Hello,

We build benchtop ultracentrifuges and need a fixed-angle rotor for them. Our customers are research labs that pellet viruses and vesicles from small samples. We expect to sell 300 a year.

It has to spin eight of our sealed 8 mL tubes at 80,000 rpm, filled with liquid of up to 1.2 g/mL. We want at least 375,000 × g at the bottom of the sample and a clearing factor k of 33 or less. The tubes are polypropylene, 16.1 mm across with 0.7 mm walls. Both ends are hemispheres, 38 mm apart between centres, and a 4 mm stem on top makes the length 58 mm. At speed they can't carry their own liquid, and the domed top mustn't lift.

The chamber runs under vacuum, so the rotor must hold 1 bar inside and contain a leaking tube. Users open and close it by hand with 3 N m at most. Closed, it may be 150 mm across, 105 mm high and 3 kg.

Our drive hub is fixed. It has a 60° cone, 20 mm at the base, and a 13.9 mm ball head centred 14 mm up and cut off at 14.7 mm. Two 3 mm round-nosed catches, 7.06 mm up, fly out with about 80 N each at top speed and spring back at rest. Run-up takes ten minutes. A Hall sensor under the rotor reads six magnetic poles on a 56 mm circle; their order names the rotor's rating.

Runs are at 0 to 40 °C. Labs wash the rotor in mild detergent, wipe it with 70% ethanol and autoclave it at 121 °C. Balance is grade G2.5, and every rotor gets a proof run at 84,000 rpm.

Please aim for a factory cost of 3,500 € complete. We are a precision machining shop. Tooling for any part must pay for itself within a year, and one fitter assembles and balances everything.

Regards

## Design

**What 80,000 rpm does to 8 mL**

The speed is 8,378 rad/s. One tube's liquid, 8 mL × 1.2 = 9.6 g, lies at a mean radius of about 45.5 mm and pulls outward with 0.0096 × 8,378² × 0.0455 = 31 kN. At the bottom its pressure is ½ × 1,200 × 8,378² × (0.0611² − 0.0298²) = 120 MPa. The tube can't carry that, so the rotor must back it closely.

The rotor's own metal is the larger load. Each gram at 60 mm radius pulls with 4.2 kN, so metal that carries nothing should go.

**Where the tubes lie**

At 375,000 × g the sample's bottom could lie at only 52.4 mm. At the angle chosen below, the centres of neighbouring mouths would then be 16.4 mm apart, less than the 16.8 mm each mouth needs. I put the cavity's greatest radius at 61.9 mm, which leaves about 6 mm of metal between mouths. Going out to the full 150 mm would add field that the brief doesn't ask for, and stress, which rises with the square of the radius.

The angle is 26° to the axis. At 35°, with the same bottom radius, the top of the liquid moves in to 24.6 mm and k becomes 36, over the limit. At 20° the mouths move out by 5 mm, and rim and lid must follow. At 26° the liquid runs from 29.8 to 61.1 mm and k is 28.5.

The body is a cone parallel to the cavities, 135 mm across. It leaves 3.9 mm of metal outside each 16.3 mm bore. Eight flutes run between the cavities, each a round trough between two flat flanks, and leave at least 3.8 mm beside the bores.

**Titanium for the body**

Aluminium 7075 is cheaper and nearly as strong for its mass: 500 MPa at 2.81 g/cm³, against 830 MPa at 4.43 for titanium grade 5. But the liquid's 120 MPa doesn't shrink with a lighter metal. It is 24% of aluminium's yield and 14% of titanium's. The body is titanium.

**A core without a hole through it**

The hub enters from below and the lid's screw from above. One through hole would serve both, but a small central hole about doubles the stress at the centre of a spinning body. I estimate 390 MPa in the solid core. Doubled, and raised by 1.10 for the proof run, that is 860 MPa, above yield. So both holes are blind and end in shallow dishes, with 49.5 mm of solid metal between them.

**Backing the tube and its dome**

The 16.3 mm bore gives the tube 0.2 mm of play on the diameter, so it swells by little before it meets metal. The domed top is harder, because the liquid pushes it up along the cavity with about 2.6 kN. A plug fixed to the lid would pass that load to the screw. A loose spacer can do the work by its own weight.

The spacer weighs 3.1 g and its centre lies at 32 mm radius, so it pulls with 7.0 kN. At 26°, 3.1 kN of that presses on the dome and 6.3 kN goes sideways into the body. Polypropylene at 0.9 g/cm³ would press with only 2.2 kN and leave the rest to friction. PEI at 1.27 g/cm³ holds the dome down and stands the autoclave. A 16.8 mm counterbore, 14.5 mm deep, takes the spacer's whole straight side, so it bears on no metal edge. A knob stands out for the fingers.

The spacer reaches down over the dome to 0.4 mm above the counterbore's step, so that it still rests on the dome. If it ended 4 mm above the dome's centre, a band about 2.5 mm high would touch neither step nor spacer. The liquid's 37 MPa would shear the 0.7 mm wall there with 37 × 2.5 ÷ (2 × 0.7) = 66 MPa, and polypropylene yields in shear at about 17 MPa. The price is a thin lower edge, 0.5 mm thick before its 0.2 mm chamfer.

**Closing against vacuum**

One bar over the 72 mm sealing bore lifts the lid with 0.1 × 4,070 = 410 N. A thread round the rim would suit a hand, but 1 N m of tightening clamps a 72 mm thread with only about 70 N. On an M10 thread it gives 1 ÷ (0.2 × 0.010) = 500 N. So a central post takes an M10 × 1.25 stud, with five turns engaged.

The lid's edge rises slightly at speed, which would slacken a face seal. Both O-rings therefore seal radially, one in the rim and one in the post's mouth above the thread. They turn as the lid is screwed, so squeeze is kept to 15% and 17%. The thread takes hold about 8 mm before the shoulder lands and draws the rings in past their chamfers.

A titanium lid would gall on the titanium post. Anodised aluminium 7075 avoids that and costs less. Even a free ring at its 41 mm edge would carry 2,810 × 343² = 331 MPa, or 365 MPa in the proof run, against a yield of about 500. That leaves out the 24 finger notches, which raise the stress locally, so the notched lid has to be worked out before release.

Under the sealing bore the rim widens to 77 mm. Leaked liquid is thrown into this trap, which holds about 2.6 mL clear of the ring, and drains back into the bowl at rest.

**Riding on the hub**

The socket repeats the hub's 60° cone, which centres the rotor and is too steep to lock. Above it a 14 mm bore guides the ball head and squares the rotor. The catches fly into a groove and push on its lower 45° flank, which draws the rotor down with about 160 N in all, less friction.

At the start only weight presses the cone. With friction of 0.15 it carries 0.15 × 25 × 0.0085 ÷ sin 30° = 0.064 N m. An inertia of about 0.0038 kg m² needs 0.0038 × 8,378 ÷ 600 = 0.053 N m, so I add no driving pins.

Six samarium-cobalt magnets, 4 × 2 mm, sit in the foot. Pressed in, they would be strained as the foot stretches. They lie in silicone with 0.1 mm round them, behind a staked lip.

**Making 300 a year**

- **Body:** A 143 mm bar, 96 mm long, weighs 6.8 kg. A forged cone with 4 mm of stock all over weighs about 5 kg, and a plain cone needs only simple dies. After annealing it is turned, then the bowl and flutes are milled. All eight cavities are bored in one clamping on five axes, which needs a straight way in past rim and post. The outside is painted; the working bores stay bare.
- **Lid:** Turned from bar, then hollowed and notched on the mill, and anodised.
- **Spacers:** A mould at an assumed 12,000 € would add 5 € to each of a year's 2,400 pieces, more than I expect moulding to save. They are turned from rod.
- **Bought:** Magnets, and O-rings in metric sizes, 68 × 2 and 10 × 1.5 mm.

**Order of assembly**

1. Test the body for cracks, paint it, bed the magnets in coded order and read the code back.
2. Balance the lid alone, then the body with a balanced lid on, so that the fitter needn't keep matched pairs, and stake the lips.
3. Grease the rings and stretch them into the lid's grooves.
4. Grease the thread, close the lid, test for leaks and make the proof run.

**Check against the brief**

- **Field:** met, 438,000 × g at the liquid's outer edge, against 375,000.
- **Clearing factor:** met, 28.5 against at most 33.
- **Size:** met, 135 mm across and 91.9 mm high with the lid on, within 150 and 105 mm.
- **Mass:** met. About 560 cm³ of titanium is 2.5 kg, and the lid adds under 0.1 kg, against 3 kg allowed.
- **Strength at speed and in the proof run:** to be tested. I estimate peaks of 670 MPa in the cavity wall and at the socket's roof, a margin of 1.24 on yield. In the proof run that becomes 740 MPa and 1.12.
- **Tube support:** to be tested. The band of dome between the counterbore's step and the spacer is 0.4 mm high. At its outer side, 43 mm from the axis, the liquid's 40 MPa shears the 0.7 mm wall with 40 × 0.4 ÷ (2 × 0.7) = 11 MPa, and polypropylene yields in shear at about 17 MPa. A tube that is too short would let the spacer land on the step before it holds the dome. One that is 0.2 mm too long would widen the band to 0.6 mm and raise the shear to 40 × 0.6 ÷ (2 × 0.7) = 17 MPa, which leaves no margin. Before release the tubes' spread in length, the wear of the spacer's thin edge and the tube's hold must be tested. The buyer has yet to be asked for the length tolerance; if it reaches 0.2 mm, the spacer's lower edge and the counterbore's step must be redrawn.
- **One bar and leaks:** to be tested. The screw carries the lift easily: even with all of the 3 N m allowed as preload, 1,500 + 410 N on the 8.2 mm thread relief is 36 MPa.
- **Hand torque:** to be tested. I expect 2 N m to close and 2.5 N m to free.
- **Hub and sensor:** the sizes fit. The 13.9 mm head enters the 14 mm bore, the hub's 14.7 mm stays under the roof at 16.5 mm, and the six magnets lie on the 56 mm circle. The run-up torque has a thin margin and is to be tested.
- **Balance:** not met as drawn. G2.5 allows about 0.7 g mm, and metal can come off the rim's top and the foot's edge. But the 64 g lid has up to 0.066 mm of play in the post, which can alone add 64 × 0.033 = 2.1 g mm. The post's bore may lie 0.015 mm off the axis and add another 1 g mm, so the body is balanced with a lid on. Before release the lid must be centred without play, and how truly it returns after each opening must be tested. A cone in place of the flat shoulder could centre it, but the aluminium swells more than the titanium at speed and could slacken or jam it, and a cone takes more of the hand's torque. Its angle and clamping force have to be worked out.
- **Temperature and cleaning:** to be tested over repeated cycles. The rotor is autoclaved with the lid off and the rings out. Bleach attacks the lid, so the instructions forbid it.
- **Cost and payback of the forging dies:** not costed. The plain forging, aluminium lid, turned spacers and stock rings serve it. Material, machining and the fitter's hours must still be added up against 3,500 €, and the dies' price set against a year's saving in bar and turning.

The slim margin is the price of this speed with blind holes on the axis. Every rotor gets a crack test and a run log, and its service life must come from cycling tests.

design.py (build123d, millimetres) builds the pieces and their assembly, and ends with product, the parts list, where each made piece names the folder of its shop programs. Its other words: bodies: what moves as one, the first standing still; joins: how the copies of a body hold; joints: a tree, each at 0 in the pose drawn; after: joints that move first; holds_by: the pair that keeps a setting, or hand, or load; lifts_off: kept on by its weight, or free to be pulled out; stops: copies that meet at the end of a range; order: each copy with the way it comes from, and how far; show: about six seconds of the product at work; set: formed after fitting; comes_out: pulls right out; beside: lies by the product; prop: only held or worked on; part_of: the larger machine; yearly: how many are made in a year; spec: the ratings, loads, sizes and flows of such a product; tolerances: datums, sizes and fits that matter, by piece.

FILE: design.py
"""Fixed-angle ultracentrifuge rotor, 8 x 8 mL, 80,000 rpm."""
from math import cos, radians, sin, sqrt, tan

from build123d import *


# Rotor
HEIGHT, RIM_D, LOBE_D = 88, 84, 135
LOBE_FILLET, NECK_FILLET, BREAK = 14, 12, 0.5
FOOT_D, FOOT_H, BASE_Z = 72, 6, 9
WAIST_D, WAIST_FILLET = 66, 2  # its upper corner is rounded against cracks at speed
SEAL_D, LIP_H = 72, 4.5
TRAP_D, TRAP_FILLET = 77, 0.8  # liquid trap under the lip
POST_D, POST_BORE, POST_Z, POST_FILLET = 20, 13, 81.5, 5
LEAD_IN, LEAD_ANGLE = 0.8, 30  # opens wider than each O-ring

# Overspeed code: each magnet is bedded in silicone, which takes up the foot's stretch, under a staked lip
MAGNETS, MAGNET_CIRCLE, MAGNET_D, MAGNET_H, BED = 6, 56, 4, 2, 0.1
STAKE_H, STAKE_BORE, PUNCH_D, PUNCH_H = 0.4, 3.6, 5.4, 0.3  # the lip, and the ring punch's mark

# Both holes on the axis are blind and end in a flat dish, so that a solid core bears the spin
THREAD_D, PITCH, THREAD_TOP, THREAD_END = 10, 1.25, 76.8, 69  # ISO M10 x 1.25, 6H and 6g, for the lid
RUNOUT_D, RUNOUT_Z, RUNOUT_FILLET = 11, 66.8, 1
FLOOR_D, FLOOR_Z, FLOOR_FILLET = 6.5, 66, 6
SEAT_D, SEAT_ANGLE, PILOT_D = 20, 30, 14  # the cone centres and drives the rotor, the bore over it squares it
CATCH_W, CATCH_DEPTH = 3.2, 1  # by its lower 45 degree flank the hub's catches draw the rotor down
ROOF_D, ROOF_Z, ROOF_FILLET, EAVES_Z, EAVES_FILLET = 7, 16.5, 13, 15.4, 1.3

PLACES, TUBE_ANGLE, R_MAX = 8, 26, 61.9
CAVITY_D, CAVITY_DEPTH, BALL_Z = 16.3, 62, 27
MOUTH_D, MOUTH_DEPTH, SINK_D = 16.8, 14.5, 17.4

# Flutes: a round trough between two flat flanks; radii are at the underside, leans from the axis
TROUGH_D, TROUGH_R, TROUGH_LEAN, FLUTE_TOP = 25, 52, 5, 72
FLANK_R, FLANK_GAP, FLANK_OUT, FLANK_ANGLE, FLANK_LEAN = 58, 16, 25, 40, 8
CREASE, BLEND = 2, 1  # radii between trough and flank, and all round a flute

# Lid; its origin is the shoulder that lands on the post
LID_D, LID_RIM, LID_UNDERCUT, LID_WEB = 82, 3.5, 1.5, 3
NOTCHES, NOTCH_D, NOTCH_DEPTH = 24, 8, 1.2  # finger grip round the edge
LID_GAP, PLAY = 0.4, 0.2  # over the rim, and in the bores of rim and cavities
SKIRT_H, SKIRT_WALL, LID_FILLET = 5.5, 3.5, 3
SPIGOT_D, SPIGOT_L = 12.97, 4.3  # centres the lid in the post
STUD_L, STUD_CHAMFER, RELIEF_D, RELIEF_W = 13.5, 0.8, 8.2, 2  # five full turns of thread engage
OUTER_RING, INNER_RING = (68, 2), (10, 1.5)  # metric O-rings, bore and cord; they turn in their bores, at 15% squeeze
OUTER_D, OUTER_W, OUTER_DOWN = 68.6, 2.4, 2.8  # groove, and its middle under the rim
INNER_D, INNER_W, INNER_DOWN = 10.5, 2, 1.8  # groove, and its middle under the shoulder

# Sealed 8 mL tube, and the floating spacer that carries its dome
TUBE_D, TUBE_L, TUBE_WALL, BARREL_L, STEM_D = 16.1, 58, 0.7, 38, 4
SPACER_H, SPACER_UP, SPACER_BORE = 14.15, 1.85, 5  # its underside lies this far over the dome's centre, and 0.4 over the cavity's step
SPACER_EDGE = 0.2  # chamfer of its thin lower edge
KNOB_D, KNOB_H, KNOB_FILLET = 8, 8, 2  # stands out of the bowl for the fingers

# The instrument's hub: its ball head can't wedge in the socket, and its catches fly out as it turns
HUB_H, HUB_NECK, HEAD_D, HEAD_Z = 14.7, 11, 13.9, 14
BEARING_D, BEARING_H = 8, 3  # the end of the drive that stands still under it
PIN_D, PIN_L, PIN_PLAY, PIN_BITE = 3, 5, 0.1, 0.3  # a catch, its play, and how far up the flank it bears

SIN, COS, TAN = (f(radians(TUBE_ANGLE)) for f in (sin, cos, tan))
BALL_R, BORE_L = R_MAX - CAVITY_D / 2, CAVITY_DEPTH - CAVITY_D / 2
CORNER_R = LOBE_D / 2 - LOBE_FILLET + LOBE_FILLET / tan(radians(45 - TUBE_ANGLE / 2))
NECK_Z, LIP_Z = BASE_Z + (CORNER_R - RIM_D / 2) / TAN, HEIGHT - LIP_H
LEAD = LEAD_IN * tan(radians(LEAD_ANGLE))
SEAT_H = (SEAT_D - PILOT_D) / 2 / tan(radians(SEAT_ANGLE))
CATCH_Z = SEAT_H + BREAK
PIN_Z = CATCH_Z + PIN_BITE + PIN_D / 2 / sqrt(2)
PIN_OUT = (PILOT_D - HUB_NECK + PIN_D) / 2 + PIN_BITE - PIN_D / 2 / sqrt(2)
POCKET_D, POCKET_H = MAGNET_D + 2 * BED, STAKE_H + MAGNET_H + BED
SPACER_D = MOUTH_D - PLAY
FLANK_WIDE = FLANK_GAP + 2 * FLANK_OUT / tan(radians(FLANK_ANGLE))
FLANK = [(0, -FLANK_GAP / 2), (FLANK_OUT, -FLANK_WIDE / 2), (FLANK_OUT, FLANK_WIDE / 2), (0, FLANK_GAP / 2)]
FLANGE_Z = HEIGHT - POST_Z + LID_GAP
LID_TOP, SKIRT_Z = FLANGE_Z + LID_RIM, FLANGE_Z - SKIRT_H
SKIRT_R, WEB_Z = (SEAL_D - PLAY) / 2, LID_TOP - LID_WEB
OUTER_Z, INNER_Z = HEIGHT - POST_Z - OUTER_DOWN, -INNER_DOWN
UP = (Align.CENTER, Align.CENTER, Align.MIN)


def bowl_z(r):
    """Height of the bowl, a cone square to the cavities."""
    return BALL_Z + BORE_L / COS + (r - BALL_R) * TAN


def around(place, start=0):
    return [Rot(Z=start + k * 360 / PLACES) * place for k in range(PLACES)]


def corners(sketch, *points):
    return [sketch.vertices().sort_by_distance(point)[0] for point in points]


CAVITIES = around(Pos(BALL_R, 0, BALL_Z) * Rot(Y=-TUBE_ANGLE), 180 / PLACES)
POCKETS = PolarLocations(MAGNET_CIRCLE / 2, MAGNETS).locations
PINS = [Rot(Z=turn) * Pos(HUB_NECK / 2 - PIN_L, 0, PIN_Z) * Rot(Y=90) for turn in (0, 180)]


def rotor_section():
    roof, eaves, groove_r = (ROOF_D / 2, ROOF_Z), (PILOT_D / 2, EAVES_Z), PILOT_D / 2 + CATCH_DEPTH
    groove = [(groove_r, CATCH_Z + CATCH_W - CATCH_DEPTH), (groove_r, CATCH_Z + CATCH_DEPTH)]
    foot, lobe, neck, rim = (FOOT_D / 2, 0), (CORNER_R, BASE_Z), (RIM_D / 2, NECK_Z), (RIM_D / 2, HEIGHT)
    trap = [(TRAP_D / 2, LIP_Z), (TRAP_D / 2, bowl_z(TRAP_D / 2))]
    root, post = (POST_D / 2, bowl_z(POST_D / 2)), (POST_D / 2, POST_Z)
    runout, floor = [(RUNOUT_D / 2, THREAD_END - BREAK), (RUNOUT_D / 2, RUNOUT_Z)], (FLOOR_D / 2, FLOOR_Z)
    with BuildSketch() as section:
        Polygon((0, ROOF_Z), roof, eaves, (PILOT_D / 2, CATCH_Z + CATCH_W), *groove, (PILOT_D / 2, CATCH_Z), (PILOT_D / 2, SEAT_H),
                (SEAT_D / 2, 0), foot, (FOOT_D / 2, BASE_Z), lobe, neck, rim,
                (SEAL_D / 2 + LEAD, HEIGHT), (SEAL_D / 2, HEIGHT - LEAD_IN), (SEAL_D / 2, LIP_Z), *trap, root, post,
                (POST_BORE / 2 + LEAD, POST_Z), (POST_BORE / 2, POST_Z - LEAD_IN), (POST_BORE / 2, THREAD_TOP),
                (THREAD_D / 2, THREAD_TOP - BREAK), (THREAD_D / 2, THREAD_END), *runout, floor, (0, FLOOR_Z), align=None)
        fillet(corners(section, roof), ROOF_FILLET)
        fillet(corners(section, eaves), EAVES_FILLET)
        fillet(corners(section, *groove), BREAK)
        fillet(corners(section, lobe), LOBE_FILLET)
        fillet(corners(section, neck), NECK_FILLET)
        fillet(corners(section, *trap), TRAP_FILLET)
        fillet(corners(section, root), POST_FILLET)
        fillet(corners(section, *runout), RUNOUT_FILLET)
        fillet(corners(section, floor), FLOOR_FILLET)
        chamfer(corners(section, foot, rim, post), BREAK)
    return section.sketch


def make_cavity():
    """The room of one tube, from the centre of its round bottom up; its mouth is countersunk, so as not to score it."""
    r, mouth, sink, step, top = CAVITY_D / 2, MOUTH_D / 2, SINK_D / 2, BORE_L - MOUTH_DEPTH, BORE_L + 1
    with BuildPart() as cavity:
        with BuildSketch(Plane.XZ):
            with BuildLine():
                Polyline((r, 0), (r, step), (mouth, step), (mouth, BORE_L + mouth - sink), (sink + 1, top), (0, top), (0, -r))
                CenterArc((0, 0), r, -90, 90)
            make_face()
        revolve(axis=Axis.Z)
    return cavity.part


def make_flute():
    with BuildPart() as flute:
        with BuildSketch(Pos(TROUGH_R, 0, BASE_Z) * Rot(Y=-TROUGH_LEAN) * Pos(X=TROUGH_D / 2)):
            Circle(TROUGH_D / 2)
        with BuildSketch(Pos(FLANK_R, 0, BASE_Z) * Rot(Y=-FLANK_LEAN)):
            Polygon(*FLANK, align=None)
        extrude(amount=HEIGHT, both=True)
        split(bisect_by=Plane.XY)
        split(bisect_by=Plane.XY.offset(FLUTE_TOP), keep=Keep.BOTTOM)
        fillet(flute.edges().filter_by(GeomType.ELLIPSE).sort_by(SortBy.LENGTH)[-2:], CREASE)
    return flute.part


def make_pocket(staked):
    with BuildPart() as pocket:
        with BuildSketch(Plane.XZ):
            Rectangle(POCKET_D / 2, POCKET_H, align=Align.MIN)
            if staked:
                with Locations((STAKE_BORE / 2, 0)):
                    Rectangle(POCKET_D, STAKE_H, align=Align.MIN, mode=Mode.SUBTRACT)
                with Locations((PUNCH_D / 2, 0)):
                    RegularPolygon(PUNCH_H, 4)
        revolve(axis=Axis.Z)
    return pocket.part


def make_rotor(staked=True):
    section, cavity, flute, pocket = rotor_section(), make_cavity(), make_flute(), make_pocket(staked)
    with BuildPart() as rotor:
        with BuildSketch(Plane.XZ) as turned:
            add(section)
            with Locations((WAIST_D / 2, FOOT_H)):
                Rectangle((FOOT_D - WAIST_D) / 2, BASE_Z - FOOT_H, align=Align.MIN, mode=Mode.SUBTRACT)
            fillet(corners(turned, (WAIST_D / 2, BASE_Z)), WAIST_FILLET)
        revolve(axis=Axis.Z)
        with PolarLocations(0, PLACES):
            add(flute, mode=Mode.SUBTRACT)
        fillet(rotor.edges(Select.NEW), BLEND)
        with Locations(CAVITIES):
            add(cavity, mode=Mode.SUBTRACT)
        with Locations(POCKETS):
            add(pocket, mode=Mode.SUBTRACT)
    return rotor.part


def lid_section():
    tip, spigot, skirt, edge = (THREAD_D / 2, -STUD_L), (SPIGOT_D / 2, -SPIGOT_L), (SKIRT_R, SKIRT_Z), (LID_D / 2, LID_TOP)
    with BuildSketch() as section:
        Polygon((0, -STUD_L), tip, (THREAD_D / 2, -SPIGOT_L), spigot, (SPIGOT_D / 2, 0), (POST_D / 2, 0), (POST_D / 2, SKIRT_Z), skirt,
                (SKIRT_R, FLANGE_Z), (LID_D / 2 - LID_UNDERCUT, FLANGE_Z), edge, (0, LID_TOP), align=None)
        chamfer(corners(section, tip), STUD_CHAMFER)
        chamfer(corners(section, spigot, skirt), BREAK)
        fillet(corners(section, edge), BREAK)
    return section.sketch


def make_lid():
    section, hollow_w = lid_section(), SKIRT_R - SKIRT_WALL - POST_D / 2
    with BuildPart() as lid:
        with BuildSketch(Plane.XZ):
            add(section)
            with Locations((POST_D / 2 + hollow_w / 2, 0)):
                RectangleRounded(hollow_w, 2 * WEB_Z, LID_FILLET, mode=Mode.SUBTRACT)
            with Locations((SEAL_D / 2, OUTER_Z)):
                Rectangle(SEAL_D - OUTER_D, OUTER_W, mode=Mode.SUBTRACT)
            with Locations((POST_BORE / 2, INNER_Z)):
                Rectangle(POST_BORE - INNER_D, INNER_W, mode=Mode.SUBTRACT)
            with Locations((THREAD_D / 2, -SPIGOT_L - RELIEF_W / 2)):
                Rectangle(THREAD_D - RELIEF_D, RELIEF_W, mode=Mode.SUBTRACT)
        revolve(axis=Axis.Z)
        with PolarLocations((LID_D + NOTCH_D) / 2 - NOTCH_DEPTH, NOTCHES):
            Cylinder(NOTCH_D / 2, LID_TOP, align=UP, mode=Mode.SUBTRACT)
    return lid.part


def spacer_section():
    skirt, shoulder, root, top = (SPACER_D / 2, 0), (SPACER_D / 2, SPACER_H), (KNOB_D / 2, SPACER_H), SPACER_H + KNOB_H
    with BuildSketch() as section:
        Polygon((SPACER_BORE / 2, 0), skirt, shoulder, root, (KNOB_D / 2, top), (SPACER_BORE / 2, top), align=None)
        chamfer(corners(section, shoulder, (KNOB_D / 2, top)), BREAK)
        chamfer(corners(section, skirt), SPACER_EDGE)
        fillet(corners(section, root), KNOB_FILLET)
        with Locations((0, -SPACER_UP)):
            Circle(TUBE_D / 2, mode=Mode.SUBTRACT)
    return section.sketch


def make_spacer():
    section = spacer_section()
    with BuildPart() as spacer:
        with BuildSketch(Plane.XZ):
            add(section)
        revolve(axis=Axis.Z)
    return spacer.part


def make_tube():
    with BuildPart() as tube:
        with BuildSketch(Plane.XZ):
            Rectangle(STEM_D, TUBE_L - TUBE_D / 2, align=(Align.CENTER, Align.MIN))
            with Locations((0, BARREL_L / 2)):
                SlotCenterToCenter(BARREL_L, TUBE_D, rotation=90)
                SlotCenterToCenter(BARREL_L, TUBE_D - 2 * TUBE_WALL, rotation=90, mode=Mode.SUBTRACT)
            split(bisect_by=Plane.YZ)
        revolve(axis=Axis.Z)
    return tube.part


def make_ring(bore, cord):
    with BuildPart() as ring:
        Torus((bore + cord) / 2, cord / 2)
    return ring.part


def make_magnet():
    with BuildPart() as magnet:
        Cylinder(MAGNET_D / 2, MAGNET_H, align=UP)
    return magnet.part


def make_hub():
    """The instrument's drive hub, as far as it enters the socket."""
    with BuildPart() as hub:  # its spindle, and the springs that withdraw its catches at rest, are left out
        Cone(SEAT_D / 2, HUB_NECK / 2, (SEAT_D - HUB_NECK) / 2 / tan(radians(SEAT_ANGLE)), align=UP)
        Cylinder(HUB_NECK / 2, HEAD_Z, align=UP)
        with Locations((0, 0, HEAD_Z)):
            Sphere(HEAD_D / 2)
        split(bisect_by=Plane.XY.offset(HUB_H), keep=Keep.BOTTOM)
        Cylinder(BEARING_D / 2, BEARING_H, align=UP, mode=Mode.SUBTRACT)
        with Locations(PINS):
            Cylinder((PIN_D + PIN_PLAY) / 2, SEAT_D, align=UP, mode=Mode.SUBTRACT)
    return hub.part


def make_bearing():
    with BuildPart() as bearing:
        Cylinder(BEARING_D / 2, BEARING_H, align=UP)
    return bearing.part


def make_catch():
    with BuildPart() as catch:
        Cylinder(PIN_D / 2, PIN_L - PIN_D / 2, align=UP)
        with Locations((0, 0, PIN_L - PIN_D / 2)):
            Sphere(PIN_D / 2)
    return catch.part


# What the user puts in, in order: where it lies on the bench, where it sits in the rotor, and how far it is lifted
BOTTOMED = Pos(Z=(TUBE_D - CAVITY_D) / 2)
ON_DOME = BOTTOMED * Pos(Z=BARREL_L + SPACER_UP)
STOOD = [Pos(x, y) for y in (85, 66, 104, 123) for x in (41, -41)]
LOOSE = {
    "tube 1": (Pos(20, 97, TUBE_D / 2) * Rot(Y=-90), CAVITIES[0] * BOTTOMED, 110),
    "tube 2": (Pos(-20, 78, TUBE_D / 2) * Rot(Y=90), CAVITIES[PLACES // 2] * BOTTOMED, 110),
    "spacer 1": (STOOD[0], CAVITIES[0] * ON_DOME, 110),
    "spacer 2": (STOOD[1], CAVITIES[PLACES // 2] * ON_DOME, 110),
    "lid": (Pos(0, 158, LID_TOP) * Rot(X=180), Pos(Z=POST_Z), 40),
}
LAID = {name: places[0] for name, places in LOOSE.items()}


def carried(name, laid, seat, lift):
    """Joint of a loose piece: the hand lifts it, swings it in line with its seat and runs it home."""
    laid, seat = Plane(laid), Plane(seat)
    chord = seat.origin - laid.origin
    about = (seat.z_dir - laid.z_dir).cross(chord).normalized()
    turn = (about.cross(laid.z_dir).get_signed_angle(about.cross(seat.z_dir), about) + 90) % 360 - 90
    at = laid.origin + chord / 2 + about.cross(chord) / (2 * tan(radians(turn / 2)))
    return {"name": name, "type": "turn-slide", "on": "rotor", "moves": name, "loose": True,
            "at": at, "axis": seat.z_dir, "about": about if turn > 0 else -about,
            "range": {"slide": [0, lift], "turn": [0, abs(turn)]}, "after": {f"{name}.slide": lift}}


if __name__ == "__main__":
    magnet, catch, tube, spacer = make_magnet(), make_catch(), make_tube(), make_spacer()
    assembly = Compound(children=[
        Location() * make_rotor(),  # Rotor-1
        *[place * Pos(Z=STAKE_H) * magnet for place in POCKETS],  # Magnet
        Location() * make_bearing(),  # Hub bearing-1
        Location() * make_hub(),  # Drive hub-1
        *[place * catch for place in PINS],  # Hub catch
        LAID["lid"] * make_lid(),  # Lid-1
        LAID["lid"] * Pos(Z=OUTER_Z) * make_ring(*OUTER_RING),  # Outer O-ring-1
        LAID["lid"] * Pos(Z=INNER_Z) * make_ring(*INNER_RING),  # Inner O-ring-1
        *[LAID[f"tube {k}"] * tube for k in (1, 2)],  # Tube
        *[place * spacer for place in STOOD],  # Spacer
    ])

magnets = [f"Magnet-{k + 1}" for k in range(MAGNETS)]
spares = [f"Spacer-{k + 1}" for k in range(2, PLACES)]
rings = ["Outer O-ring-1", "Inner O-ring-1"]
catches = {f"catch {k}": f"Hub catch-{k}" for k in (1, 2)}
run = THREAD_TOP - POST_Z + STUD_L  # the lid's last travel, on its thread
shut, sealing = run / PITCH * 360, (run - OUTER_DOWN) / PITCH * 360
carries = [carried(name, *places) for name, places in LOOSE.items()]
loading = [{"move": {f"{joint['name']}.{way}": to}, "seconds": 0.25} for joint in carries
           for way, to in (("slide", joint["range"]["slide"][1]), ("turn", joint["range"]["turn"][1]),
                           ("slide", run if joint["name"] == "lid" else 0))]
loaded = {**{name: to for step in loading for name, to in step["move"].items()}, "lid.slide": 0}
grips = {"Tube-1": LAID["tube 1"] * Pos(Z=TUBE_L - TUBE_D / 2 - 1), "Spacer-1": LAID["spacer 1"] * Pos(Z=SPACER_H + KNOB_H - 3),
         "Lid-1": LAID["lid"] * Rot(Z=180 / NOTCHES) * Pos(LID_D / 2, 0, LID_TOP - BREAK), "Rotor-1": Pos(RIM_D / 2, 0, LIP_Z)}
lid_drag = [["Lid-1", "Rotor-1"], *([name, "Lid-1"] for name in rings), "grease"]
hub = {"bought": "drive hub of the ultracentrifuge", "material": "stainless steel 17-4PH", "finish": "stainless steel", "prop": True}


def act(name, grip, by, curve, joint, hold="Rotor-1"):
    """What the hand does: curve is travel against N, or degrees against N mm."""
    # Suction, grease and the closing torque are estimates, and the forceps that take a tube by its stem are left out
    return {"act": name, "joint": joint, "from": curve[0][0], "to": curve[-1][0], "grip": grip, "at": grips[grip].position,
            "hold": hold, "by": by, "curve": curve, "source": "worked"}


product = {
    "name": "Fixed-angle ultracentrifuge rotor, 8 x 8 mL",
    "yearly": 300,
    "part_of": "benchtop ultracentrifuge",
    "pieces": {
        "Rotor": {"folder": "rotor", "material": "titanium grade 5", "finish": "black paint", "inside": "titanium",  # rim, bowl and post are bare too
                  "set": True, "threads": [{"male": False, "d": THREAD_D, "pitch": PITCH, "from": [0, 0, THREAD_END], "to": [0, 0, THREAD_TOP]}]},
        "Lid": {"folder": "lid", "material": "aluminium 7075-T6", "finish": "black anodised aluminium",
                "threads": [{"male": True, "d": THREAD_D, "pitch": PITCH, "from": [0, 0, -STUD_L], "to": [0, 0, -SPIGOT_L - RELIEF_W]}]},
        "Spacer": {"folder": "spacer", "material": "PEI", "finish": "#d08a20 plastic"},  # one goes with each sealed tube
        "Outer O-ring": {"bought": "ORING {}x{}".format(*OUTER_RING), "material": "rubber NBR"},
        "Inner O-ring": {"bought": "ORING {}x{}".format(*INNER_RING), "material": "rubber NBR"},
        "Magnet": {"bought": f"MAGNET {MAGNET_D}x{MAGNET_H}", "material": "magnet SmCo"},
        # The tube's liquid is not drawn, and the hub is the instrument's: it holds the rotor
        "Tube": {"bought": "sealed ultracentrifuge tube 8 mL, 16 x 58, filled", "material": "PP medical", "finish": "clear", "grams": 11, "prop": True},
        "Hub bearing": hub, "Drive hub": hub, "Hub catch": hub,
    },
    "beside": spares,
    "bodies": {"instrument": ["Hub bearing-1", *spares], "hub": ["Drive hub-1"], **{name: [copy] for name, copy in catches.items()}, "rotor": ["Rotor-1", *magnets],
               "lid": rings, "thread": ["Lid-1"], "tube 1": ["Tube-1"], "tube 2": ["Tube-2"], "spacer 1": ["Spacer-1"], "spacer 2": ["Spacer-2"]},
    "joins": [[name, "Rotor-1", how] for name in magnets for how in ("glue", "stake")],
    "joints": [
        {"name": "spin", "type": "hinge", "on": "instrument", "moves": "hub", "at": [0, 0, 0], "axis": [0, 0, 1], "after": loaded},
        {"name": "seat", "type": "slide", "on": "hub", "moves": "rotor", "at": [0, 0, 0], "axis": [0, 0, 1],
         "range": [0, HUB_H + 5], "comes_out": True, "lifts_off": True, "after": loaded},
        *({"name": name, "type": "slide", "on": "hub", "moves": name, "at": place.position, "axis": Plane(place).z_dir,
           "range": [0, PIN_OUT], "holds_by": "load", "after": loaded} for name, place in zip(catches, PINS)),
        *carries,
        {"name": "thread", "type": "hinge", "on": "lid", "moves": "thread", "at": LAID["lid"].position, "axis": [0, 0, 1],
         "range": [0, shut], "after": loaded}],
    "stops": [{"joint": "seat", "at": 0, "between": ["Rotor-1", "Drive hub-1"]},
              *({"joint": name, "at": at, "between": [copy, other]} for name, copy in catches.items()
                for at, other in ((0, "Drive hub-1"), (PIN_OUT, "Rotor-1")))],
    "order": [{"group": "rotor", "steps": [{"put": ["Rotor-1"]}, {"put": magnets, "from": [0, 0, -1], "travel": 5}]},
              {"group": "lid", "steps": [{"put": ["Lid-1"]}, {"put": rings, "from": [0, 0, 1], "travel": 30}]},
              {"put": ["Hub bearing-1", "Drive hub-1", *catches.values()]},
              {"put": ["@rotor"], "from": [0, 0, 1], "travel": 30},
              {"put": ["@lid"], "from": [0, 0, 1], "travel": 30},
              {"put": ["Tube-1", "Tube-2", "Spacer-1", "Spacer-2", *spares], "from": [0, 0, 1], "travel": 30}],
    "show": [*loading, {"move": {"lid.slide": 0, "thread": shut}, "seconds": 1.5},
             {"move": {"spin": 360, **dict.fromkeys(catches, PIN_OUT)}, "seconds": 0.7}, {"move": {"spin": 1440}, "seconds": 1.3, "steady": True}],
    "spec": {
        "rpm": 80000, "rcf": 444000, "bar": 1, "range_c": [0, 121], "celsius": [0, 40],
        # Only a leak wets more than the tube; the rings come off for the autoclave
        "wetted": ["Tube-1", "Spacer-1", "Rotor-1", "Lid-1", *rings], "meets": ["water", "ethanol", "autoclave"],
        "acts": [
            act("tube in", "Tube-1", [["Tube-1", "Rotor-1"]], [[CAVITY_DEPTH, -0.1], [0, -0.1]], "tube 1.slide"),
            act("spacer on", "Spacer-1", [["Spacer-1", "Rotor-1"]], [[40, -0.02], [0, -0.02]], "spacer 1.slide"),
            act("lid on", "Lid-1", [], [[40, -0.6], [run, -0.6]], "lid.slide"),
            act("rotor lid", "Lid-1", lid_drag, [[0, 10], [sealing, 10], [sealing + 270, 1000], [shut - 15, 1000], [shut, 2000]], "thread"),
            act("set on the hub", "Rotor-1", [["Rotor-1", "Drive hub-1"]], [[HUB_H, -25], [0, -25]], "seat", "Drive hub-1"),
            act("lift", "Rotor-1", [["Rotor-1", "Drive hub-1"]], [[0, 25], [HUB_H, 25]], "seat", "Drive hub-1"),
            act("unscrew the lid", "Lid-1", lid_drag, [[shut, 2500], [shut - 15, 1000], [sealing + 270, 1000], [sealing, 10], [0, 10]], "thread"),
            act("lid off", "Lid-1", [], [[run, 0.6], [40, 0.6]], "lid.slide"),
            act("spacer out", "Spacer-1", [["Spacer-1", "Rotor-1"], "suction"], [[0, 0.02], [1, 2], [4, 0.02], [40, 0.02]], "spacer 1.slide"),
            act("tube from hole", "Tube-1", [["Tube-1", "Rotor-1"], "suction"], [[0, 0.1], [1, 2], [8, 0.3], [CAVITY_DEPTH, 0.1]], "tube 1.slide"),
        ]},
    "tolerances": {
        "Rotor": {"general": "ISO 2768-fH", "datums": [in_pilot := [PILOT_D / 2, 0, HEAD_Z - 2], on_seat := [(SEAT_D + PILOT_D) / 4, 0, SEAT_H / 2]], "features": [
            {"at": in_pilot, "size": "H7", "ra": 0.4},
            {"at": on_seat, "size": "H7", "position": 0.01, "ra": 0.4},  # the cone, within 3 minutes of its angle, bears on 80% of its gauge
            {"at": [FOOT_D / 2, 0, FOOT_H / 2], "position": 0.03},
            {"at": [SEAL_D / 2, 0, HEIGHT - OUTER_DOWN], "size": "H8", "position": 0.03, "ra": 0.8},
            {"at": [POST_BORE / 2, 0, POST_Z + INNER_Z], "size": "H7", "position": 0.03, "ra": 0.8},
            {"at": [POST_D / 2 - 1.5, 0, POST_Z], "place": 0.05}, {"at": [RIM_D / 2 - 3, 0, HEIGHT], "place": 0.05},
            *({"at": (place * Pos(Z=s)).position, "d": d, "size": "H8", "position": 0.05, "ra": 0.4} for place in CAVITIES
              for s, d in ((BARREL_L / 2, CAVITY_D), (BORE_L - MOUTH_DEPTH / 2, MOUTH_D)))]},
        "Lid": {"general": "ISO 2768-fH", "datums": [[POST_D / 2 - 1, 0, 0], on_spigot := [SPIGOT_D / 2, 0, 1 - SPIGOT_L]], "features": [
            {"at": on_spigot, "size": "h7", "ra": 0.8},
            {"at": [OUTER_D / 2, 0, OUTER_Z], "size": "h8", "position": 0.03, "ra": 0.8},
            {"at": [INNER_D / 2, 0, INNER_Z], "size": "h8", "position": 0.03, "ra": 0.8}]}},
}
